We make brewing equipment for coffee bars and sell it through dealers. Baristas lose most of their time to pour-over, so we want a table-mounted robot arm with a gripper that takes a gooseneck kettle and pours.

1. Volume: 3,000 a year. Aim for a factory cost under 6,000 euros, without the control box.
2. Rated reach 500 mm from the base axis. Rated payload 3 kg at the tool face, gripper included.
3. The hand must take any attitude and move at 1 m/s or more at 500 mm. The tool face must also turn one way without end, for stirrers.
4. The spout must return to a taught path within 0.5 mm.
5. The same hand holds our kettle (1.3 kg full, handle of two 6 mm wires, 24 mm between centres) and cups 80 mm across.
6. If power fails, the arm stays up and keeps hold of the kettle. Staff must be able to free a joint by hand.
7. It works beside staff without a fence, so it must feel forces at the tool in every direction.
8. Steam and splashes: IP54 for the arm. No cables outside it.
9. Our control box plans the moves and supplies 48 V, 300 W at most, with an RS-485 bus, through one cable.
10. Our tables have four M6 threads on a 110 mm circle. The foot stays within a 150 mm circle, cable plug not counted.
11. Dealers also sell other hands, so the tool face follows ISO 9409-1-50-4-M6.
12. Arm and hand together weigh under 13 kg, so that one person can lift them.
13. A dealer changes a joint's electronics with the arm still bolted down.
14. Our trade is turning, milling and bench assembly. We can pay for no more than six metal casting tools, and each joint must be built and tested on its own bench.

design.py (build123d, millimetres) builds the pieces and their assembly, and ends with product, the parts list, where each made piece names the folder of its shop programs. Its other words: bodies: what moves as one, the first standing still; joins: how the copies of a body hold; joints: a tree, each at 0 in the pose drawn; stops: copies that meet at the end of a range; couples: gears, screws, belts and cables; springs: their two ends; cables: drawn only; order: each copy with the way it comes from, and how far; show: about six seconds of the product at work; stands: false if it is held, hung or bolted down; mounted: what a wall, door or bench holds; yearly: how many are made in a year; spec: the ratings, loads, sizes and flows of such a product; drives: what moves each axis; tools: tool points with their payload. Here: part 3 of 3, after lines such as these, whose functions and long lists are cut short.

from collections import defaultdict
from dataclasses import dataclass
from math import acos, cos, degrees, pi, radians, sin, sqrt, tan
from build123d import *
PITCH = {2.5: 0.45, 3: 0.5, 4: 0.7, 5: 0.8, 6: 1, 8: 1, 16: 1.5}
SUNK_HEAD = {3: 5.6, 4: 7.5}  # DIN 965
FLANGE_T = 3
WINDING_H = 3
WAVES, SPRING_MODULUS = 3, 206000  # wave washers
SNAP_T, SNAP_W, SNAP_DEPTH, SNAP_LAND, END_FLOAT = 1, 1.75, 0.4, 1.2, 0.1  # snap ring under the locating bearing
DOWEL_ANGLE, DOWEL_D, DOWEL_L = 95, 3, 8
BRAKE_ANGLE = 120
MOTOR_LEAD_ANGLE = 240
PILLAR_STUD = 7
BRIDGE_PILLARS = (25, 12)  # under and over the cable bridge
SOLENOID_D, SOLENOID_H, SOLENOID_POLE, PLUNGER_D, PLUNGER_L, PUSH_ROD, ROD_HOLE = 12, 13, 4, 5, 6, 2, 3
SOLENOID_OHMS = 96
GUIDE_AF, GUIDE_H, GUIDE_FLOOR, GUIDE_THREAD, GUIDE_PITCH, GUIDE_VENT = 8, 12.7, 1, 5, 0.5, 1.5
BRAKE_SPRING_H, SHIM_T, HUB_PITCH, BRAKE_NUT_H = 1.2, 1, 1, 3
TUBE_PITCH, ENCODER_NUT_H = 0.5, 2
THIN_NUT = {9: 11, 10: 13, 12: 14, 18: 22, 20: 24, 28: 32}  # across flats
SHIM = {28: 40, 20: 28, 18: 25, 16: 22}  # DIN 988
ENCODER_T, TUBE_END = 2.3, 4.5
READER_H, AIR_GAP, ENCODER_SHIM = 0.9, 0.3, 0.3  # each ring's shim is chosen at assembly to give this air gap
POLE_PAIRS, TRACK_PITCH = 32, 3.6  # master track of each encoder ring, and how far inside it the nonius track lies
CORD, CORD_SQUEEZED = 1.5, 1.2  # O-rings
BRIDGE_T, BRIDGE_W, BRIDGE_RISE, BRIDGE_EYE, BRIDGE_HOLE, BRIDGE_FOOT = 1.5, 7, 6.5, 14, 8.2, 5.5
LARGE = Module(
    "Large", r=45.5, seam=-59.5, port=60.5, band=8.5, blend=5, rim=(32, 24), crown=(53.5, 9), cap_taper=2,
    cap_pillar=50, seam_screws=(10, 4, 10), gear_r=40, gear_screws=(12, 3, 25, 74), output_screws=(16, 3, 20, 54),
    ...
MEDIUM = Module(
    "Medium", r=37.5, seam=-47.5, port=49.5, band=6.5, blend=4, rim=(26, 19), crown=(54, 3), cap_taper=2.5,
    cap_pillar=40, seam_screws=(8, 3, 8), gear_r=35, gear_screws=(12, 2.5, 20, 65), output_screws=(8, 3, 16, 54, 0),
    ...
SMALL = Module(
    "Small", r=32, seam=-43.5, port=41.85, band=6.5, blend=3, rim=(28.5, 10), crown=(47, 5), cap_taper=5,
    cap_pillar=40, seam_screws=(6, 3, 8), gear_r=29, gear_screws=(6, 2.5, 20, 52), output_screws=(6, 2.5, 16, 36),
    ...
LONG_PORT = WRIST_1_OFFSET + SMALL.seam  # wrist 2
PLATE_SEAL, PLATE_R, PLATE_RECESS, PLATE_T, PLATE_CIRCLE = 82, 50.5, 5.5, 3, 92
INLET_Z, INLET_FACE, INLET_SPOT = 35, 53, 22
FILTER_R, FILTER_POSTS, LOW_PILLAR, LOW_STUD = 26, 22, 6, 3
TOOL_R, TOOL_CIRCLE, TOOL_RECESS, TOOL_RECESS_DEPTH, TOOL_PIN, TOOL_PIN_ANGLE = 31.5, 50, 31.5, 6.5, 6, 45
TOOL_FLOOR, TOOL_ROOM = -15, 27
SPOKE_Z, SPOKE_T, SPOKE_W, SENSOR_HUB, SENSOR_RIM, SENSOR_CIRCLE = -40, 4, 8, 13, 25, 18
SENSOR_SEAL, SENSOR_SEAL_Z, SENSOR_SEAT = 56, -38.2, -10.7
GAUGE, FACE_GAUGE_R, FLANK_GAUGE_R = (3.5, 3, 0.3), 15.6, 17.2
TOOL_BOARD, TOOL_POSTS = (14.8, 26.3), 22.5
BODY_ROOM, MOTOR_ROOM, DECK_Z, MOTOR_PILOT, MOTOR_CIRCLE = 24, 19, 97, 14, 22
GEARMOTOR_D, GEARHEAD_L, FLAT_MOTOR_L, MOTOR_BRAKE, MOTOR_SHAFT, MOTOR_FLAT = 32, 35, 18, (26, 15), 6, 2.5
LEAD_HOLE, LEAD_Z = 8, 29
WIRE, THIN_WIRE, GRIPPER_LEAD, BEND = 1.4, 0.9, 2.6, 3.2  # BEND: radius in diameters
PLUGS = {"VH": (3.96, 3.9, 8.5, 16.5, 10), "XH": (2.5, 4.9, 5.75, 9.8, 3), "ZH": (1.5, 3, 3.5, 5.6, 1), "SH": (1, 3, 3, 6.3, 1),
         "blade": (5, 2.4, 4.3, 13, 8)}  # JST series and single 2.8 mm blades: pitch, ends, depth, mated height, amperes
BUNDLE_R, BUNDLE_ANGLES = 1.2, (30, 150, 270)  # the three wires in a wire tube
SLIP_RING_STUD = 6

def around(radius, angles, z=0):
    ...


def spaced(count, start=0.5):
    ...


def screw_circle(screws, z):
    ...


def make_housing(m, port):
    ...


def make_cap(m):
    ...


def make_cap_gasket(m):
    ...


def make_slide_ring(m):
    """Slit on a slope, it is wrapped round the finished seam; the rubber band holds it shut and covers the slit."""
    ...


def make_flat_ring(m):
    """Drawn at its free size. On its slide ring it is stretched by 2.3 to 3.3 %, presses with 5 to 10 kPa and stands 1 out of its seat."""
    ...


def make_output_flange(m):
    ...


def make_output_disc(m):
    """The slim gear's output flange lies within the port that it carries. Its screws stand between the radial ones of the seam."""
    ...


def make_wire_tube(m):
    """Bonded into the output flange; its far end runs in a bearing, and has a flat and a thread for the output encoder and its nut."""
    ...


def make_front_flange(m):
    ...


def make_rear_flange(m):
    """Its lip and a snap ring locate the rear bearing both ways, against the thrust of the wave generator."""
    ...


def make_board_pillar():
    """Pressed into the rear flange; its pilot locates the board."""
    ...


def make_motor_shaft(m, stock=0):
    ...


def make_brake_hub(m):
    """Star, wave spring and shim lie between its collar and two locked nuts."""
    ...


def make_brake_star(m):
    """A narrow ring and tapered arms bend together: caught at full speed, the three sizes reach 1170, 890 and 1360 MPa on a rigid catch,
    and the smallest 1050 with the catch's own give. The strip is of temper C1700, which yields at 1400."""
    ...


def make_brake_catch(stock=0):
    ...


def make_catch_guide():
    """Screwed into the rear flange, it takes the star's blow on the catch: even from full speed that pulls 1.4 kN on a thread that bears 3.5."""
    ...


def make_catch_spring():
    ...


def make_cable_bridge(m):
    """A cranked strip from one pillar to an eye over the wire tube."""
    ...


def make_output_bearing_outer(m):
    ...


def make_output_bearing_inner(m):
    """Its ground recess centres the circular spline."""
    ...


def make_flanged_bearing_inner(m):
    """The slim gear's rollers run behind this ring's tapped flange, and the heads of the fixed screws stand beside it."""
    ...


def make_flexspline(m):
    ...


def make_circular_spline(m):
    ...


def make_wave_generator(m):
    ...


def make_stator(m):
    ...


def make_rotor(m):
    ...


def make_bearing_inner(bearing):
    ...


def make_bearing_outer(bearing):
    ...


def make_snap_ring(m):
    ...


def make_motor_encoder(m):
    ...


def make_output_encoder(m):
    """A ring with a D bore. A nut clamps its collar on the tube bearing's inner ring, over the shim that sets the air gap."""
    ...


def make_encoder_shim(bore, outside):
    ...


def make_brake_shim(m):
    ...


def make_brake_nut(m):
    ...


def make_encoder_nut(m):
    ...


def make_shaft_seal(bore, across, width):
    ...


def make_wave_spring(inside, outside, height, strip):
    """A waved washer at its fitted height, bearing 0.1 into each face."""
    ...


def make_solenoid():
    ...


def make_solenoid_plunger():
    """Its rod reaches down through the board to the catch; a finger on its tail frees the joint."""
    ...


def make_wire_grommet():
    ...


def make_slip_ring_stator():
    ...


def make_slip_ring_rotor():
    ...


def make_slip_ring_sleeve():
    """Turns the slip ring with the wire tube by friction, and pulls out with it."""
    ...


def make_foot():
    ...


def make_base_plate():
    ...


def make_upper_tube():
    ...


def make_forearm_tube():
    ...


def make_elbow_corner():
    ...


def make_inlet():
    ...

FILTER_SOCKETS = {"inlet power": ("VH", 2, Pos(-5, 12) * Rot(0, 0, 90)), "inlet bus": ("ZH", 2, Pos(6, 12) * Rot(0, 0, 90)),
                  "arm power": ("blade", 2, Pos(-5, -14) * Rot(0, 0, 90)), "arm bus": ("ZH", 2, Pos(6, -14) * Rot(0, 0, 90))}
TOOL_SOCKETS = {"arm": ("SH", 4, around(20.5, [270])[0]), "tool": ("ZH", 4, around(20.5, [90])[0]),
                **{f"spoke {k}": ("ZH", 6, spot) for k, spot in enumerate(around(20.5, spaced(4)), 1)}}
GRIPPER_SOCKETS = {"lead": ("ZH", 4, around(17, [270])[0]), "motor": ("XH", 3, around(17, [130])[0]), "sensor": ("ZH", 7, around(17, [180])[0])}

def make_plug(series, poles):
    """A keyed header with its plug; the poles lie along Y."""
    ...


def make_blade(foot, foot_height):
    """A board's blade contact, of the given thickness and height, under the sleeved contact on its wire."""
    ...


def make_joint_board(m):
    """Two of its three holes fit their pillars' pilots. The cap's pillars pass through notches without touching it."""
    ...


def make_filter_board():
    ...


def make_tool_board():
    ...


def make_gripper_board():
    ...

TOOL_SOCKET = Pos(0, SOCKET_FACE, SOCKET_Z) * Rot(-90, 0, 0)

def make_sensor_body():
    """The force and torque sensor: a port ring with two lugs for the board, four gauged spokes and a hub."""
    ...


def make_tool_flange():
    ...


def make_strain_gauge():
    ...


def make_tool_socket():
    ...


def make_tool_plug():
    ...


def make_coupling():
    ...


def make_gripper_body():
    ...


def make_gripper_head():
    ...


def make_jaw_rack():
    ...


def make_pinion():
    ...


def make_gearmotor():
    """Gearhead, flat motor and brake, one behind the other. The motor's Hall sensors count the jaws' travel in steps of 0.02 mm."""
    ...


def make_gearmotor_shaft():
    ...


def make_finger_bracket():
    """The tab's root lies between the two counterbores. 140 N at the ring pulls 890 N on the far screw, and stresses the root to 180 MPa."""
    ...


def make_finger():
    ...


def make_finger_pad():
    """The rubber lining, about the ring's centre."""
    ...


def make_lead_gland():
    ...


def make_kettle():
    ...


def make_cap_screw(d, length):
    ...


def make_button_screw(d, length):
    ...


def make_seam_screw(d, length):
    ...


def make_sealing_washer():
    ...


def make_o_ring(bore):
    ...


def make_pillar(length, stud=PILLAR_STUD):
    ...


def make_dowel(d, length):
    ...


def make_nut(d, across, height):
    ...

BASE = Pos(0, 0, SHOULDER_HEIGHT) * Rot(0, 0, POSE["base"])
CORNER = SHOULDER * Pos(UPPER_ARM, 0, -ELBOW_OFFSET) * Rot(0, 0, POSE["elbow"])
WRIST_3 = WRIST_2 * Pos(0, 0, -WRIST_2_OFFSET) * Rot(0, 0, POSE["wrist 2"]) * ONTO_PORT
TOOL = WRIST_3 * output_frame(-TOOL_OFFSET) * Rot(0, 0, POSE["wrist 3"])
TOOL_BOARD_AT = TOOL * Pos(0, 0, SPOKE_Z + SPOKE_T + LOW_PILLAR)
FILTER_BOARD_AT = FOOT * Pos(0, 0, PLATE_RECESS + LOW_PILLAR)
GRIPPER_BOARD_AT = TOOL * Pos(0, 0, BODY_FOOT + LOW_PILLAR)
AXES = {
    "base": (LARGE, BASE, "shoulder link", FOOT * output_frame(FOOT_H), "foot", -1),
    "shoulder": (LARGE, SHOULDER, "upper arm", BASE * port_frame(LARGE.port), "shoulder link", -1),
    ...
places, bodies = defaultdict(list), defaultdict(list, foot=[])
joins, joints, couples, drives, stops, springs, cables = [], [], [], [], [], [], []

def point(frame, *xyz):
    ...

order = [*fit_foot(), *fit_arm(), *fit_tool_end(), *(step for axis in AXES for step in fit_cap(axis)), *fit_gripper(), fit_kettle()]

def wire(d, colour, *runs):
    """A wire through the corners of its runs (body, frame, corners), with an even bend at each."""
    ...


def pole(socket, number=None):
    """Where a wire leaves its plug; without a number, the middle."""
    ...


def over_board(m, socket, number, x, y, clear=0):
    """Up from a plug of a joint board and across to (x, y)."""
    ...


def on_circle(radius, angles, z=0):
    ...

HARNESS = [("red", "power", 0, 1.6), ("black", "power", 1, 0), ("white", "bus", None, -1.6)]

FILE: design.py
for (colour, socket, number, across), (tx, ty, _) in zip(HARNESS, on_circle(BUNDLE_R, BUNDLE_ANGLES)):
    def down_tube(axis):
        m, at, fixed, port, turning, sense = AXES[axis]
        eye = m.z_eye
        return (fixed, at, [*over_board(m, f"tube {socket}", number, tx, ty, eye + BRIDGE_T + 1), (tx, ty, eye - 2)]), (turning, at, [(tx, ty, m.seam + 2)])

    def out_of_port(axis):
        m, at, fixed = AXES[axis][:3]
        return fixed, at, [*over_board(m, f"port {socket}", number, m.wire_r, across), (m.wire_r, across, 14),
                           (m.r + 0.5, across, 8), (m.r + 0.5, across, 0), (m.r + 6, across, 0)]

    def into_port(axis):
        body, at, corners = out_of_port(axis)
        return body, at, corners[::-1]

    fx, fy, fz = pole(FILTER_SOCKETS[f"inlet {socket}"], number)
    inlet_z = INLET_Z - PLATE_RECESS - LOW_PILLAR
    wire(WIRE, colour, ("foot", FILTER_BOARD_AT, [(-2 * across, INLET_FACE - 13, inlet_z), (-2 * across, 34, inlet_z), (fx, 22, inlet_z), (fx, fy, inlet_z), (fx, fy, fz)]))
    fx, fy, fz = pole(FILTER_SOCKETS[f"arm {socket}"], number)
    wire(WIRE, colour, *down_tube("base"), ("foot", BASE, [(tx, ty, LARGE.seam - 20)]), ("foot", FILTER_BOARD_AT, [(fx, fy, 30), (fx, fy, fz)]))
    wire(WIRE, colour, *down_tube("shoulder"), into_port("base"))
    wire(WIRE, colour, out_of_port("shoulder"), into_port("elbow"))
    wire(WIRE, colour, *down_tube("elbow"), ("forearm", CORNER, [(0, across, 22), (22, across, 0)]), into_port("wrist 1"))
    wire(WIRE, colour, *down_tube("wrist 1"), into_port("wrist 2"))
    wire(WIRE, colour, *down_tube("wrist 2"), into_port("wrist 3"))

for m, at, fixed, *_ in AXES.values():
    for number, colour in enumerate(("blue", "yellow", "brown")):
        notch, y = Rot(0, 0, MOTOR_LEAD_ANGLE), 1.6 * (number - 1)
        down = [(m.wire_r, y, m.z_star - 2), (m.stator_r - 3, y * 0.9, m.z_deck + 1), (m.stator_r - 3, y * 0.9, m.z_step + WINDING_H)]
        wire(WIRE, colour, (fixed, at, over_board(m, "motor", number, *point(notch, m.wire_r, y, 0)[:2])), (fixed, at * notch, down))

slip_top = SMALL.z_eye + SLIP_RING_STUD
wire(WIRE, "grey", ("wrist link 2", WRIST_3, [*over_board(SMALL, "tube bus", None, 0, 0, slip_top), (0, 0, slip_top)]))
x, y, z = pole(TOOL_SOCKETS["arm"])
top = z + BEND * WIRE
wire(WIRE, "grey", ("tool", WRIST_3, [(0, 0, SMALL.z_eye - 24)]), ("tool", TOOL_BOARD_AT, [(0, 0, top), (x, y, top), (x, y, z)]))
for k, angle in enumerate(spaced(4), 1):
    spoke, gap = TOOL * Rot(0, 0, angle), (SENSOR_HUB + TOOL_BOARD[0]) / 2
    face = [(gap, 0, SPOKE_Z + SPOKE_T + GAUGE[2])]
    flank = [(FLANK_GAUGE_R - 1, SPOKE_W / 2 + GAUGE[2], SPOKE_Z + SPOKE_T / 2), *on_circle(gap + 2, [27], SPOKE_Z + SPOKE_T / 2),
             *on_circle(gap, [27], SPOKE_Z + 2 * SPOKE_T)]
    for start, turn, number in ((face, 0, 1), (flank, 27, 4)):
        x, y, z = pole(TOOL_SOCKETS[f"spoke {k}"], number)
        top = z + BEND * THIN_WIRE
        wire(THIN_WIRE, "orange", ("tool", spoke, start), ("tool", TOOL_BOARD_AT, [*on_circle(gap, [angle + turn], top), (x, y, top), (x, y, z)]))

# The tool socket's lead is coiled once round the hub: it is plugged with the tool flange held 60 mm clear
x, y, z = pole(TOOL_SOCKETS["tool"])
top = z + BEND * WIRE
wire(WIRE, "grey", ("tool", TOOL * TOOL_SOCKET, [(0, 0, -4), (0, 0, -9), (10, 0, -9)]),
     ("tool", TOOL_BOARD_AT, [*on_circle(TOOL_ROOM - 2, range(30, -241, -30), top), (x, y, top), (x, y, z)]))
# The gripper's lead is pushed in through the gland to be plugged, and drawn back as the body goes on
x, y, z = pole(GRIPPER_SOCKETS["lead"])
top = z + BEND * GRIPPER_LEAD
wire(GRIPPER_LEAD, "black", ("tool", TOOL * TOOL_SOCKET, [(0, -14, 12.5), (0, -22, 12.5)]), ("tool", TOOL, [(0, 51, 16), (0, 51, LEAD_Z), (0, MOTOR_ROOM, LEAD_Z)]),
     ("tool", GRIPPER_BOARD_AT, [*on_circle(MOTOR_ROOM, [45], top - 4), *on_circle(MOTOR_ROOM, (0, -45), top), (x, y, top), (x, y, z)]))
# The gear motor's two leads lie in loops of 130 mm round its brake: they are plugged with the body held clear of the coupling
for use, colour, start, drop in (("motor", "red", 150, 4.5), ("sensor", "grey", 200, 6)):
    x, y, z = pole(GRIPPER_SOCKETS[use])
    back, outlet = DECK_Z - GEARHEAD_L - FLAT_MOTOR_L, (GEARMOTOR_D + MOTOR_BRAKE[0]) / 4
    loop = [*on_circle(outlet, [start], back), *on_circle(outlet, [start], back - drop), *on_circle(BODY_ROOM - 2, range(start + 30, start + 301, 30), back - drop)]
    wire(WIRE, colour, ("tool", TOOL, [*loop, (x, y, back - drop)]), ("tool", GRIPPER_BOARD_AT, [(x, y, z)]))


# ---------------------------------------------------------------- list of pieces

GREY, BLACK, BRIGHT = "#6c7076 paint", "#17181a paint", "aluminium"
WROUGHT, DIE_CAST = "aluminium 6061-T6", "aluminium A380"
SOLENOID = f"push solenoid with solder pins, {SOLENOID_D} x {SOLENOID_H}, {SOLENOID_OHMS} ohm, 1.5 W lasting, pulsed from 48 V"
GEARMOTOR = (f"planetary gear motor {GEARMOTOR_D} mm, 3.7 N m peak at 2.2 A: gearhead 58:1 ({GEARHEAD_L} long), "
             f"flat brushless motor 24 V 20 W, 3.3 ohm, with Hall sensors ({FLAT_MOTOR_L} long), holding brake ({MOTOR_BRAKE[1]} long)")


def made(name, material, finish, **more):
    return {name: {"folder": name.lower().replace(" ", "_"), "material": material, "finish": finish, **more}}


def bought(name, sold_as, material, finish, grams, *threads, **more):
    return {name: {"bought": sold_as, "material": material, "finish": finish, "grams": grams, **({"threads": list(threads)} if threads else {}), **more}}


def thread(male, d, length, spot=Pos(), pitch=None):
    return {"male": male, "d": d, "pitch": pitch or PITCH[d], "from": point(spot, 0, 0, 0), "to": point(spot, 0, 0, -length)}


def pillar(name, length, stud):
    return bought(name, f"hexagon pillar M2.5x{length}, male and female", "steel", "nickel", round(0.11 * length + 0.2, 1),
                  thread(True, 2.5, stud), thread(False, 2.5, min(7, length - 1), Pos(0, 0, length)))


def thin_nut(name, d, pitch, height):
    return bought(name, f"thin hexagon nut M{d}x{pitch}, {THIN_NUT[d]} across flats, {height} high", "brass C360", "nickel",
                  round(8.5e-3 * (sqrt(3) / 2 * THIN_NUT[d] ** 2 - pi / 4 * d ** 2) * height, 1), thread(False, d, height, Pos(0, 0, height), pitch))


def cut_thread(d, pitch, low, high):
    return [thread(True, d, high - low, Pos(0, 0, high), pitch)]


def steel_ring(inside, outside, width, digits=1):
    """Grams."""
    return round(7.85e-3 * pi * (outside ** 2 - inside ** 2) * width, digits)


def wave_washer(name, inside, outside, height, strip, squeeze):
    """Its force is worked out from its sizes; the strip is stressed to under 900 MPa."""
    force = SPRING_MODULUS * (outside - inside) * strip ** 3 * WAVES ** 4 * squeeze / (2.4 * (inside + outside) ** 3) * outside / inside
    return bought(name, f"wave spring washer {2 * inside:g} x {2 * outside:g}, strip {strip}, {WAVES} waves, free height {height + squeeze:g}, {force:.0f} N at {height}",
                  "spring steel", "steel", steel_ring(inside, outside, strip), flexible=True)


def encoder_shim(name, kind, bore, outside):
    return bought(name, f"{kind} {bore}x{outside:g}x{ENCODER_SHIM}, thickness chosen at assembly in steps of 0.05", "steel", "steel",
                  steel_ring(bore / 2, outside / 2, ENCODER_SHIM, digits=2))


def module_pieces(m, size, motor, grams):
    n, g = m.name, dict(zip(("outer", "inner", "hat", "spline", "cam", "stator", "rotor"), grams))
    gear = f"strain wave gear set, hat type, {size}, 100:1"
    bearing = f"sealed crossed roller bearing {2 * m.pitch_r + 1.4:g} x {2 * m.gear_r} x {m.stack[2]}"
    motor = f"frameless servo motor {m.motor[0]} x {m.motor[1]}, 48 V {motor}"
    steady = "shielded thin ball bearing {}, {} x {} x {}".format(*m.tube_bearing)
    steady_grams = round(0.35 * steel_ring(m.tube_seat, m.tube_bearing[2] / 2, m.tube_bearing[3]), 1)
    tracks = f"absolute, {POLE_PAIRS} and {POLE_PAIRS - 1} pole pairs, pole width {m.encoder[1]}"
    return {
        **made(f"{n} housing", DIE_CAST, GREY),
        **made(f"{n} cap", "PC-ABS", "black plastic"),
        **made(f"{n} cap gasket", "foam", "black rubber"),  # closed-cell EPDM
        **made(f"{n} flat ring", "rubber NBR", "black rubber"),
        **made(f"{n} slide ring", "PTFE", "grey plastic", flexible=True),
        **made(f"{n} output flange", WROUGHT, BRIGHT),
        **made(f"{n} wire tube", WROUGHT, BRIGHT, threads=cut_thread(m.tube_bearing[1], TUBE_PITCH, *m.tube_thread)),
        **made(f"{n} front flange", WROUGHT, BRIGHT),
        **made(f"{n} rear flange", WROUGHT, BRIGHT,
               threads=[thread(False, GUIDE_THREAD, FLANGE_T, around(m.brake_r, [BRAKE_ANGLE], m.z_deck)[0], GUIDE_PITCH)]),
        **made(f"{n} motor shaft", "alloy steel 42CrMo4", "nickel"),
        **made(f"{n} brake hub", WROUGHT, BRIGHT, threads=cut_thread(m.hub_d, HUB_PITCH, *m.hub_thread)),
        **made(f"{n} brake star", "stainless spring steel 301", "stainless steel"),
        **made(f"{n} cable bridge", "galvanised steel DX51D", "galvanised steel"),
        **made(f"{n} joint board", "FR4", "green plastic"),
        **bought(f"{n} output bearing outer", bearing, "bearing steel 100Cr6", "steel", g["outer"]),
        **bought(f"{n} output bearing inner", bearing, "bearing steel 100Cr6", "steel", g["inner"],
                 *(thread(False, m.output_screws[1], m.output_thread, p) for p in screw_circle(m.output_screws, m.z_bearing))),
        **bought(f"{n} flexspline", gear, "alloy steel 42CrMo4", "steel", g["hat"]),
        **bought(f"{n} circular spline", gear, "alloy steel 42CrMo4", "steel", g["spline"]),
        **bought(f"{n} wave generator", gear, "bearing steel 100Cr6", "steel", g["cam"]),
        **bought(f"{n} stator", motor, "electrical steel M270-35A", "copper", g["stator"]),
        **bought(f"{n} rotor", motor, "steel", "blackened steel", g["rotor"]),
        f"{n} motor bearing outer": {"bought": f"BEARING {m.bearing[0]}"},
        f"{n} motor bearing inner": {"bought": f"BEARING {m.bearing[0]}"},
        **bought(f"{n} tube bearing outer", steady, "bearing steel 100Cr6", "steel", steady_grams),
        **bought(f"{n} tube bearing inner", steady, "bearing steel 100Cr6", "steel", steady_grams),
        **bought(f"{n} snap ring", f"snap ring without lugs for a {m.bearing[2]} mm bore", "spring steel", "blackened steel",
                 steel_ring(m.bearing_r - SNAP_W, m.bearing_r, SNAP_T), flexible=True),
        **bought(f"{n} shaft seal", "radial shaft seal {}x{}x{}".format(*m.seal), "rubber NBR", "black rubber", 2),
        **bought(f"{n} output seal", "radial shaft seal {}x{}x{}".format(*m.output_seal), "rubber NBR", "black rubber", 2),
        **wave_washer(f"{n} preload spring", *m.preload_spring),
        **wave_washer(f"{n} brake spring", *m.brake_spring),
        **bought(f"{n} brake shim", f"shim ring DIN 988 {m.hub_d}x{SHIM[m.hub_d]}x{SHIM_T}", "steel", "steel", round(0.006 * (SHIM[m.hub_d] ** 2 - m.hub_d ** 2), 1)),
        **thin_nut(f"{n} brake nut", m.hub_d, HUB_PITCH, BRAKE_NUT_H),
        **thin_nut(f"{n} encoder nut", m.tube_bearing[1], TUBE_PITCH, ENCODER_NUT_H),
        **bought(f"{n} motor encoder", f"magnetic encoder ring, {tracks}, bore {m.encoder[2]}", "steel", "blackened steel",
                 steel_ring(m.encoder[2] / 2, m.encoder_r, ENCODER_T)),
        **bought(f"{n} output encoder", f"magnetic encoder ring on a hub, {tracks}, D bore {m.tube_bearing[1]}", "steel", "blackened steel",
                 steel_ring(m.tube_seat, m.encoder_r, ENCODER_T) + 1),
        **encoder_shim(f"{n} motor encoder shim", "shim ring DIN 988", *m.motor_shim),
        **encoder_shim(f"{n} output encoder shim", "narrow shim ring", *m.output_shim),
    }


pieces = {
    **made("Foot", WROUGHT, BRIGHT),
    **made("Base plate", "aluminium 5052-H32", BRIGHT),
    **made("Upper tube", WROUGHT, BRIGHT),
    **made("Forearm tube", WROUGHT, BRIGHT),
    **made("Elbow corner", "aluminium A356", GREY),
    **made("Long small housing", DIE_CAST, GREY),
    **module_pieces(LARGE, "high-torque size 17", "170 W, 0.55 N m, 0.8 N m peak, 0.13 N m/A, 3100 rpm", (208, 158, 54, 66, 42, 228, 49)),
    **module_pieces(MEDIUM, "high-torque size 17, 70 mm brim", "115 W, 0.36 N m, 0.5 N m peak, 0.13 N m/A, 3100 rpm", (98, 85, 36, 74, 53, 146, 45)),
    **module_pieces(SMALL, "size 11", "75 W, 0.12 N m, 0.15 N m peak, 0.065 N m/A, 6100 rpm", (80, 62, 25, 27, 14, 50, 10)),
    **made("Brake catch", "stainless steel 420", "stainless steel"),
    **made("Catch guide", "brass C360", "brass", threads=[thread(True, GUIDE_THREAD, FLANGE_T - 0.1, pitch=GUIDE_PITCH)]),
    **made("Board pillar", "brass C360", "brass"),
    **made("Catch spring", "stainless steel 304", "stainless steel"),
    **made("Filter board", "FR4", "green plastic"),
    **made("Tool board", "FR4", "green plastic"),
    **made("Gripper board", "FR4", "green plastic"),
    **made("Sensor body", "aluminium 7075-T6", BRIGHT),
    **made("Tool flange", WROUGHT, BRIGHT),
    **made("Coupling", WROUGHT, BLACK),
    **made("Gripper body", WROUGHT, BLACK),
    **made("Gripper head", WROUGHT, BLACK),
    **made("Jaw rack", "alloy steel 42CrMo4", "nickel"),
    **made("Pinion", "alloy steel 42CrMo4", "nickel"),
    **made("Finger bracket", WROUGHT, BLACK),
    **made("Finger", WROUGHT, BLACK),
    **made("Finger pad", "silicone", "black rubber"),
    **bought("Solenoid", SOLENOID, "steel", "zinc steel", 8),
    **bought("Solenoid plunger", SOLENOID, "steel", "steel", 1.3),
    **bought("Plus blade", "blade connector 2.8 mm, board tab and sleeved receptacle, 8 A", "brass C260", "red plastic", 0.5),
    **bought("Minus blade", "blade connector 2.8 mm, board receptacle and sleeved tab, 8 A", "brass C260", "black plastic", 0.5),
    **bought("Wire grommet", "slit strain relief grommet for three wires and an 8 mm hole", "TPE", "black rubber", 0.3),
    **bought("Slip ring stator", "capsule slip ring, 6 ways, 48 V 2 A", "steel", "blackened steel", 4, thread(True, 8, SLIP_RING_STUD, Pos(0, 0, SLIP_RING_STUD), 0.75)),
    **bought("Slip ring rotor", "capsule slip ring, 6 ways, 48 V 2 A", "PBT-GF30", "black plastic", 1),
    **bought("Slip ring sleeve", "silicone sleeve 4.8 x 7.2 x 5", "silicone", "black rubber", 0.13),
    "Slip ring nut": {"bought": "ISO4035 M8x0.75"},
    **bought("Inlet", "panel connector M16x1.5, 5 poles, 48 V 10 A", "brass C360", "nickel", 24, thread(True, 16, 13)),
    **bought("Tool socket", "panel connector M8x1, 8 poles, 24 V 1.5 A", "brass C360", "nickel", 4, thread(True, 8, 4), thread(True, 8, 6, Pos(0, 0, 8))),
    **bought("Tool plug", "angled cable connector M8x1, 8 poles", "brass C360", "black plastic", 6, thread(False, 8, 5.5, Pos(0, 0, 8))),
    **bought("Lead gland", "cable gland M8x1", "PA6", "black plastic", 1, thread(True, 8, 6)),
    **bought("Strain gauge", "foil strain gauge, full bridge, 1 kilohm", "polyimide", "#c8781e plastic", 0.01),
    **bought("Gearmotor", GEARMOTOR, "steel", "steel", 260,
             *(thread(False, 3, 7, p) for p in around(MOTOR_CIRCLE / 2, (0, 180)))),
    **bought("Gearmotor shaft", GEARMOTOR, "steel", "steel", 9),
    **bought("Kettle", "gooseneck pour-over kettle, 0.9 l", "stainless steel 304", "chrome", 340, prop=True),
    **pillar("Low pillar", LOW_PILLAR, LOW_STUD),
    "Cap screw": {"bought": "ISO7380 M2.5x6", "finish": "zinc steel"},
    "Board screw": {"bought": "ISO7380 M2.5x5"},
    "Plate screw": {"bought": "ISO7380 M3x8"},
    "Plate seal": {"bought": f"ORING {PLATE_SEAL}x{CORD}"},
    "Sensor seal": {"bought": f"ORING {SENSOR_SEAL}x{CORD}"},
    **bought("Sealing washer", "nylon sealing washer, captive on M2.5", "PA6", "black plastic", 0.01),
    "Tool dowel": {"bought": "ISO2338 6x12"},
    "Flange dowel": {"bought": f"ISO2338 {DOWEL_D}x{DOWEL_L}"},
    "Head dowel": {"bought": f"ISO2338 {DOWEL_D}x{DOWEL_L}"},
    "Sensor dowel": {"bought": f"ISO2338 {DOWEL_D}x{DOWEL_L}"},
}
for length in (*BRIDGE_PILLARS, SMALL.cap_pillar, LARGE.cap_pillar):
    pieces |= pillar(f"Cap pillar {length}", length, PILLAR_STUD)
for count, d, length in (LARGE.seam_screws, SMALL.seam_screws):
    head = (SUNK_HEAD[d] - d) / 2
    pieces |= bought(f"Seam screw M{d}", f"countersunk six-lobe screw M{d}x{length}, DIN 965", "steel", "zinc steel", round(0.007 * d * d * length, 1),
                     thread(True, d, length - head, Pos(0, 0, -head)))
for name in places:
    kind, _, size = name.partition(" ")
    if kind == "Screw":
        pieces[name] = {"bought": f"ISO4762 {size}", "finish": "zinc steel"}
    elif kind == "Plug":
        pitch, *_, amperes = PLUGS[size[:2]]
        pieces |= bought(name, f"JST {size[:2]} connector, header and plug, {size[2]} poles, {amperes} A", "PA6 V0", "white plastic", round(0.05 * pitch ** 2 * int(size[2]), 1))


def copies(name, piece):
    return [place * piece for place in places[name]]


if __name__ == "__main__":
    assembly = Compound(children=[
        *copies("Foot", make_foot()),  # Foot
        *copies("Base plate", make_base_plate()),  # Base plate
        *copies("Inlet", make_inlet()),  # Inlet
        *copies("Upper tube", make_upper_tube()),  # Upper tube
        *copies("Elbow corner", make_elbow_corner()),  # Elbow corner
        *copies("Forearm tube", make_forearm_tube()),  # Forearm tube
        *copies("Filter board", make_filter_board()),  # Filter board
        *copies("Long small housing", make_housing(SMALL, LONG_PORT)),  # Long small housing
        *copies("Large housing", make_housing(LARGE, LARGE.port)),  # Large housing
        *copies("Large cap", make_cap(LARGE)),  # Large cap
        *copies("Large cap gasket", make_cap_gasket(LARGE)),  # Large cap gasket
        *copies("Large flat ring", make_flat_ring(LARGE)),  # Large flat ring
        *copies("Large slide ring", make_slide_ring(LARGE)),  # Large slide ring
        *copies("Large output flange", make_output_flange(LARGE)),  # Large output flange
        *copies("Large wire tube", make_wire_tube(LARGE)),  # Large wire tube
        *copies("Large front flange", make_front_flange(LARGE)),  # Large front flange
        *copies("Large rear flange", make_rear_flange(LARGE)),  # Large rear flange
        *copies("Large motor shaft", make_motor_shaft(LARGE)),  # Large motor shaft
        *copies("Large brake hub", make_brake_hub(LARGE)),  # Large brake hub
        *copies("Large brake star", make_brake_star(LARGE)),  # Large brake star
        *copies("Large cable bridge", make_cable_bridge(LARGE)),  # Large cable bridge
        *copies("Large joint board", make_joint_board(LARGE)),  # Large joint board
        *copies("Large output bearing outer", make_output_bearing_outer(LARGE)),  # Large output bearing outer
        *copies("Large output bearing inner", make_output_bearing_inner(LARGE)),  # Large output bearing inner
        *copies("Large flexspline", make_flexspline(LARGE)),  # Large flexspline
        *copies("Large circular spline", make_circular_spline(LARGE)),  # Large circular spline
        *copies("Large wave generator", make_wave_generator(LARGE)),  # Large wave generator
        *copies("Large stator", make_stator(LARGE)),  # Large stator
        *copies("Large rotor", make_rotor(LARGE)),  # Large rotor
        *copies("Large motor bearing outer", make_bearing_outer(LARGE.bearing)),  # Large motor bearing outer
        *copies("Large motor bearing inner", make_bearing_inner(LARGE.bearing)),  # Large motor bearing inner
        *copies("Large tube bearing outer", make_bearing_outer(LARGE.tube_bearing)),  # Large tube bearing outer
        *copies("Large tube bearing inner", make_bearing_inner(LARGE.tube_bearing)),  # Large tube bearing inner
        *copies("Large snap ring", make_snap_ring(LARGE)),  # Large snap ring
        *copies("Large shaft seal", make_shaft_seal(*LARGE.seal)),  # Large shaft seal
        *copies("Large output seal", make_shaft_seal(*LARGE.output_seal)),  # Large output seal
        *copies("Large preload spring", make_wave_spring(*LARGE.preload_spring[:4])),  # Large preload spring
        *copies("Large brake spring", make_wave_spring(*LARGE.brake_spring[:4])),  # Large brake spring
        *copies("Large brake shim", make_brake_shim(LARGE)),  # Large brake shim
        *copies("Large brake nut", make_brake_nut(LARGE)),  # Large brake nut
        *copies("Large encoder nut", make_encoder_nut(LARGE)),  # Large encoder nut
        *copies("Large motor encoder", make_motor_encoder(LARGE)),  # Large motor encoder
        *copies("Large output encoder", make_output_encoder(LARGE)),  # Large output encoder
        *copies("Large motor encoder shim", make_encoder_shim(*LARGE.motor_shim)),  # Large motor encoder shim

        *copies("Large output encoder shim", make_encoder_shim(*LARGE.output_shim)),  # Large output encoder shim
        *copies("Medium housing", make_housing(MEDIUM, MEDIUM.port)),  # Medium housing
        *copies("Medium cap", make_cap(MEDIUM)),  # Medium cap
        *copies("Medium cap gasket", make_cap_gasket(MEDIUM)),  # Medium cap gasket
        *copies("Medium flat ring", make_flat_ring(MEDIUM)),  # Medium flat ring
        *copies("Medium slide ring", make_slide_ring(MEDIUM)),  # Medium slide ring
        *copies("Medium output flange", make_output_disc(MEDIUM)),  # Medium output flange
        *copies("Medium wire tube", make_wire_tube(MEDIUM)),  # Medium wire tube
        *copies("Medium front flange", make_front_flange(MEDIUM)),  # Medium front flange
        *copies("Medium rear flange", make_rear_flange(MEDIUM)),  # Medium rear flange
        *copies("Medium motor shaft", make_motor_shaft(MEDIUM)),  # Medium motor shaft
        *copies("Medium brake hub", make_brake_hub(MEDIUM)),  # Medium brake hub
        *copies("Medium brake star", make_brake_star(MEDIUM)),  # Medium brake star
        *copies("Medium cable bridge", make_cable_bridge(MEDIUM)),  # Medium cable bridge
        *copies("Medium joint board", make_joint_board(MEDIUM)),  # Medium joint board
        *copies("Medium output bearing outer", make_output_bearing_outer(MEDIUM)),  # Medium output bearing outer
        *copies("Medium output bearing inner", make_flanged_bearing_inner(MEDIUM)),  # Medium output bearing inner
        *copies("Medium flexspline", make_flexspline(MEDIUM)),  # Medium flexspline
        *copies("Medium circular spline", make_circular_spline(MEDIUM)),  # Medium circular spline
        *copies("Medium wave generator", make_wave_generator(MEDIUM)),  # Medium wave generator
        *copies("Medium stator", make_stator(MEDIUM)),  # Medium stator
        *copies("Medium rotor", make_rotor(MEDIUM)),  # Medium rotor
        *copies("Medium motor bearing outer", make_bearing_outer(MEDIUM.bearing)),  # Medium motor bearing outer
        *copies("Medium motor bearing inner", make_bearing_inner(MEDIUM.bearing)),  # Medium motor bearing inner
        *copies("Medium tube bearing outer", make_bearing_outer(MEDIUM.tube_bearing)),  # Medium tube bearing outer
        *copies("Medium tube bearing inner", make_bearing_inner(MEDIUM.tube_bearing)),  # Medium tube bearing inner
        *copies("Medium snap ring", make_snap_ring(MEDIUM)),  # Medium snap ring
        *copies("Medium shaft seal", make_shaft_seal(*MEDIUM.seal)),  # Medium shaft seal
        *copies("Medium output seal", make_shaft_seal(*MEDIUM.output_seal)),  # Medium output seal
        *copies("Medium preload spring", make_wave_spring(*MEDIUM.preload_spring[:4])),  # Medium preload spring
        *copies("Medium brake spring", make_wave_spring(*MEDIUM.brake_spring[:4])),  # Medium brake spring
        *copies("Medium brake shim", make_brake_shim(MEDIUM)),  # Medium brake shim
        *copies("Medium brake nut", make_brake_nut(MEDIUM)),  # Medium brake nut
        *copies("Medium encoder nut", make_encoder_nut(MEDIUM)),  # Medium encoder nut
        *copies("Medium motor encoder", make_motor_encoder(MEDIUM)),  # Medium motor encoder
        *copies("Medium output encoder", make_output_encoder(MEDIUM)),  # Medium output encoder
        *copies("Medium motor encoder shim", make_encoder_shim(*MEDIUM.motor_shim)),  # Medium motor encoder shim
        *copies("Medium output encoder shim", make_encoder_shim(*MEDIUM.output_shim)),  # Medium output encoder shim
        *copies("Small housing", make_housing(SMALL, SMALL.port)),  # Small housing
        *copies("Small cap", make_cap(SMALL)),  # Small cap
        *copies("Small cap gasket", make_cap_gasket(SMALL)),  # Small cap gasket
        *copies("Small flat ring", make_flat_ring(SMALL)),  # Small flat ring
        *copies("Small slide ring", make_slide_ring(SMALL)),  # Small slide ring
        *copies("Small output flange", make_output_flange(SMALL)),  # Small output flange
        *copies("Small wire tube", make_wire_tube(SMALL)),  # Small wire tube
        *copies("Small front flange", make_front_flange(SMALL)),  # Small front flange
        *copies("Small rear flange", make_rear_flange(SMALL)),  # Small rear flange
        *copies("Small motor shaft", make_motor_shaft(SMALL)),  # Small motor shaft
        *copies("Small brake hub", make_brake_hub(SMALL)),  # Small brake hub
        *copies("Small brake star", make_brake_star(SMALL)),  # Small brake star
        *copies("Small cable bridge", make_cable_bridge(SMALL)),  # Small cable bridge
        *copies("Small joint board", make_joint_board(SMALL)),  # Small joint board
        *copies("Small output bearing outer", make_output_bearing_outer(SMALL)),  # Small output bearing outer
        *copies("Small output bearing inner", make_output_bearing_inner(SMALL)),  # Small output bearing inner
        *copies("Small flexspline", make_flexspline(SMALL)),  # Small flexspline
        *copies("Small circular spline", make_circular_spline(SMALL)),  # Small circular spline
        *copies("Small wave generator", make_wave_generator(SMALL)),  # Small wave generator
        *copies("Small stator", make_stator(SMALL)),  # Small stator
        *copies("Small rotor", make_rotor(SMALL)),  # Small rotor
        *copies("Small motor bearing outer", make_bearing_outer(SMALL.bearing)),  # Small motor bearing outer
        *copies("Small motor bearing inner", make_bearing_inner(SMALL.bearing)),  # Small motor bearing inner
        *copies("Small tube bearing outer", make_bearing_outer(SMALL.tube_bearing)),  # Small tube bearing outer
        *copies("Small tube bearing inner", make_bearing_inner(SMALL.tube_bearing)),  # Small tube bearing inner
        *copies("Small snap ring", make_snap_ring(SMALL)),  # Small snap ring
        *copies("Small shaft seal", make_shaft_seal(*SMALL.seal)),  # Small shaft seal
        *copies("Small output seal", make_shaft_seal(*SMALL.output_seal)),  # Small output seal
        *copies("Small preload spring", make_wave_spring(*SMALL.preload_spring[:4])),  # Small preload spring
        *copies("Small brake spring", make_wave_spring(*SMALL.brake_spring[:4])),  # Small brake spring
        *copies("Small brake shim", make_brake_shim(SMALL)),  # Small brake shim
        *copies("Small brake nut", make_brake_nut(SMALL)),  # Small brake nut
        *copies("Small encoder nut", make_encoder_nut(SMALL)),  # Small encoder nut
        *copies("Small motor encoder", make_motor_encoder(SMALL)),  # Small motor encoder
        *copies("Small output encoder", make_output_encoder(SMALL)),  # Small output encoder
        *copies("Small motor encoder shim", make_encoder_shim(*SMALL.motor_shim)),  # Small motor encoder shim
        *copies("Small output encoder shim", make_encoder_shim(*SMALL.output_shim)),  # Small output encoder shim
        *copies("Solenoid", make_solenoid()),  # Solenoid
        *copies("Solenoid plunger", make_solenoid_plunger()),  # Solenoid plunger
        *copies("Brake catch", make_brake_catch()),  # Brake catch
        *copies("Catch guide", make_catch_guide()),  # Catch guide
        *copies("Catch spring", make_catch_spring()),  # Catch spring
        *copies("Wire grommet", make_wire_grommet()),  # Wire grommet
        *copies("Slip ring stator", make_slip_ring_stator()),  # Slip ring stator
        *copies("Slip ring rotor", make_slip_ring_rotor()),  # Slip ring rotor
        *copies("Slip ring sleeve", make_slip_ring_sleeve()),  # Slip ring sleeve
        *copies("Slip ring nut", make_nut(8, 13, 4)),  # Slip ring nut
        *copies("Sensor body", make_sensor_body()),  # Sensor body
        *copies("Strain gauge", make_strain_gauge()),  # Strain gauge
        *copies("Tool flange", make_tool_flange()),  # Tool flange
        *copies("Tool board", make_tool_board()),  # Tool board
        *copies("Tool socket", make_tool_socket()),  # Tool socket
        *copies("Tool plug", make_tool_plug()),  # Tool plug
        *copies("Coupling", make_coupling()),  # Coupling
        *copies("Gripper board", make_gripper_board()),  # Gripper board
        *copies("Gripper body", make_gripper_body()),  # Gripper body
        *copies("Lead gland", make_lead_gland()),  # Lead gland
        *copies("Gearmotor", make_gearmotor()),  # Gearmotor
        *copies("Gearmotor shaft", make_gearmotor_shaft()),  # Gearmotor shaft
        *copies("Pinion", make_pinion()),  # Pinion
        *copies("Jaw rack", make_jaw_rack()),  # Jaw rack
        *copies("Gripper head", make_gripper_head()),  # Gripper head
        *copies("Finger bracket", make_finger_bracket()),  # Finger bracket
        *copies("Finger", make_finger()),  # Finger
        *copies("Finger pad", make_finger_pad()),  # Finger pad
        *copies("Kettle", make_kettle()),  # Kettle
        *copies("Plug VH2", make_plug("VH", 2)),  # Plug VH2
        *copies("Plug VH3", make_plug("VH", 3)),  # Plug VH3
        *copies("Plug XH3", make_plug("XH", 3)),  # Plug XH3
        *copies("Plug ZH2", make_plug("ZH", 2)),  # Plug ZH2
        *copies("Plug ZH4", make_plug("ZH", 4)),  # Plug ZH4
        *copies("Plug ZH6", make_plug("ZH", 6)),  # Plug ZH6
        *copies("Plug ZH7", make_plug("ZH", 7)),  # Plug ZH7
        *copies("Plug SH4", make_plug("SH", 4)),  # Plug SH4
        *copies("Plus blade", make_blade(0.8, 1)),  # Plus blade
        *copies("Minus blade", make_blade(2, 6)),  # Minus blade
        *copies("Board pillar", make_board_pillar()),  # Board pillar
        *copies("Low pillar", make_pillar(LOW_PILLAR, LOW_STUD)),  # Low pillar
        *copies("Cap pillar 12", make_pillar(BRIDGE_PILLARS[1])),  # Cap pillar 12
        *copies("Cap pillar 25", make_pillar(BRIDGE_PILLARS[0])),  # Cap pillar 25
        *copies("Cap pillar 40", make_pillar(SMALL.cap_pillar)),  # Cap pillar 40
        *copies("Cap pillar 50", make_pillar(LARGE.cap_pillar)),  # Cap pillar 50
        *copies("Screw M2.5x16", make_cap_screw(2.5, 16)),  # Screw M2.5x16
        *copies("Screw M2.5x20", make_cap_screw(2.5, 20)),  # Screw M2.5x20
        *copies("Screw M3x8", make_cap_screw(3, 8)),  # Screw M3x8
        *copies("Screw M3x16", make_cap_screw(3, 16)),  # Screw M3x16
        *copies("Screw M3x20", make_cap_screw(3, 20)),  # Screw M3x20
        *copies("Screw M3x25", make_cap_screw(3, 25)),  # Screw M3x25
        *copies("Screw M4x12", make_cap_screw(4, 12)),  # Screw M4x12
        *copies("Screw M4x10", make_cap_screw(4, 10)),  # Screw M4x10
        *copies("Screw M5x30", make_cap_screw(5, 30)),  # Screw M5x30
        *copies("Screw M6x16", make_cap_screw(6, 16)),  # Screw M6x16
        *copies("Seam screw M3", make_seam_screw(*SMALL.seam_screws[1:])),  # Seam screw M3
        *copies("Seam screw M4", make_seam_screw(*LARGE.seam_screws[1:])),  # Seam screw M4
        *copies("Cap screw", make_button_screw(2.5, 6)),  # Cap screw
        *copies("Board screw", make_button_screw(2.5, 5)),  # Board screw
        *copies("Plate screw", make_button_screw(3, 8)),  # Plate screw
        *copies("Sealing washer", make_sealing_washer()),  # Sealing washer
        *copies("Plate seal", make_o_ring(PLATE_SEAL)),  # Plate seal
        *copies("Sensor seal", make_o_ring(SENSOR_SEAL)),  # Sensor seal
        *copies("Tool dowel", make_dowel(TOOL_PIN, 12)),  # Tool dowel
        *copies("Flange dowel", make_dowel(DOWEL_D, DOWEL_L)),  # Flange dowel
        *copies("Head dowel", make_dowel(DOWEL_D, DOWEL_L)),  # Head dowel
        *copies("Sensor dowel", make_dowel(DOWEL_D, DOWEL_L)),  # Sensor dowel
    ])

SPIRAL = [{"move": {"base": r * cos(a), "shoulder": r * sin(a), "elbow": -r * sin(a), "wrist 2": r * cos(a)}, "seconds": 0.3}
          for r, a in ((1 + k / 3, k * pi / 2) for k in range(6))]

product = {
    "name": "Coffee pour-over robot arm",
    "yearly": 3000,
    "pieces": pieces,
    "bodies": dict(bodies),
    "joins": joins,  # screws and pillar studs have a locking and sealing coat on their threads, which is not listed
    "joints": sorted(joints, key=lambda joint: joint["name"] not in AXES),
    "couples": couples,
    "stops": stops,
    "springs": springs,
    # Rated is within the lasting torque of both gear and motor: each joint holds the full payload with the arm stretched out.
    "drives": sorted(drives, key=lambda drive: drive["joint"] not in AXES),
    "tools": [{"on": "Tool flange-1", "at": point(TOOL, 0, 0, 0), "payload_kg": 3}],  # the arm's rating, of which the gripper takes 1.2 kg
    # 48 V, 2 A typical and 6.3 A at most, comes from the control box, which plans each move within that sum and absorbs the braking energy.
    #   Its emergency stop slows the arm under power, then cuts the supply on two channels. If the supply fails, the turning motors feed the line,
    #   and the boards hold the catches clear until they have braked to a quarter of full speed; a surge diode keeps the line under 61 V meanwhile.
    # The line: inlet, 7 A fuse on the filter board, then red and black wires of 0.5 mm2 on 8 A blades from joint board to joint board.
    # Its branch: 0.75 A fuse on the board of wrist 3, grey lead, slip ring, tool board.
    # The inlet's shell, screwed into the bare thread of the foot, takes the cable's screen and earth.
    # Each joint board makes 12 V 0.6 A (gate drivers), from that 5 V 0.3 A (encoder readers) and 3.3 V 0.15 A (controller, supervisor, bus).
    # 24 V 1 A is made on the tool board: tool socket, black lead, gripper board. From it that board makes 5 V 0.15 A, and from this by linear
    #   regulators 3.3 V 0.1 A (logic), 3.3 V 10 mA (converter) and 2.5 V 26 mA (strain gauges and the converter's reference).
    # Bus: RS-485 on the white twisted pair, along the same way; the grey and black leads hold supply and bus together.
    # Motors (6.1, 3.0 and 2.3 A peak; each induces 41 V at full speed): three half bridges on the joint's board, by the blue, yellow and brown wires.
    # Brakes (48 V, 0.5 A to release, chopped to 0.1 A): soldered to that board, behind one switch of the controller and one of the supervisor.
    #   When the supervisor trips or resets, the motor brakes for 0.3 s before its switch opens.
    # Encoders: each ring is read by a chip on the face of the board next to it, without a cable.
    # Strain gauges: the tool board's eight-channel converter, by the orange four-core leads.
    # Gripper motor (2.2 A chopped at stall, 0.7 A from the supply): the gripper board's three half bridges, by the red lead;
    #   its Hall sensors and brake by the grey lead.
    "cables": cables,
    "order": order,
    "show": [
        {"move": {"wrist 3": -40}, "seconds": 0.8},
        {"move": {"base": -70, "shoulder": -20, "elbow": -20, "wrist 1": 40, "wrist 2": -30}, "seconds": 1.5},
        {"move": {"base": 0, "shoulder": 0, "elbow": 0, "wrist 1": 0, "wrist 2": 0}, "seconds": 1.5},
        {"move": {"wrist 3": 8}, "seconds": 0.8},
        *SPIRAL,
        {"move": dict.fromkeys(AXES, 0), "seconds": 0.4},
    ],
    "spec": {
        "grams": 11200 - 800 + 1000 + 200 + 340,  # the arm less its 6 m cable, gripper, fingers, kettle; cable, fingers and kettle are estimates
        "volts": 48, "watts": 300, "ip": 54,  # of the arm; the slots of the gripper's jaws are open
        "mates": [["Foot-1", "PCD 110"], ["Tool flange-1", "PCD 50"]],
    },
    "stands": False,
    "mounted": ["Foot-1"],
}
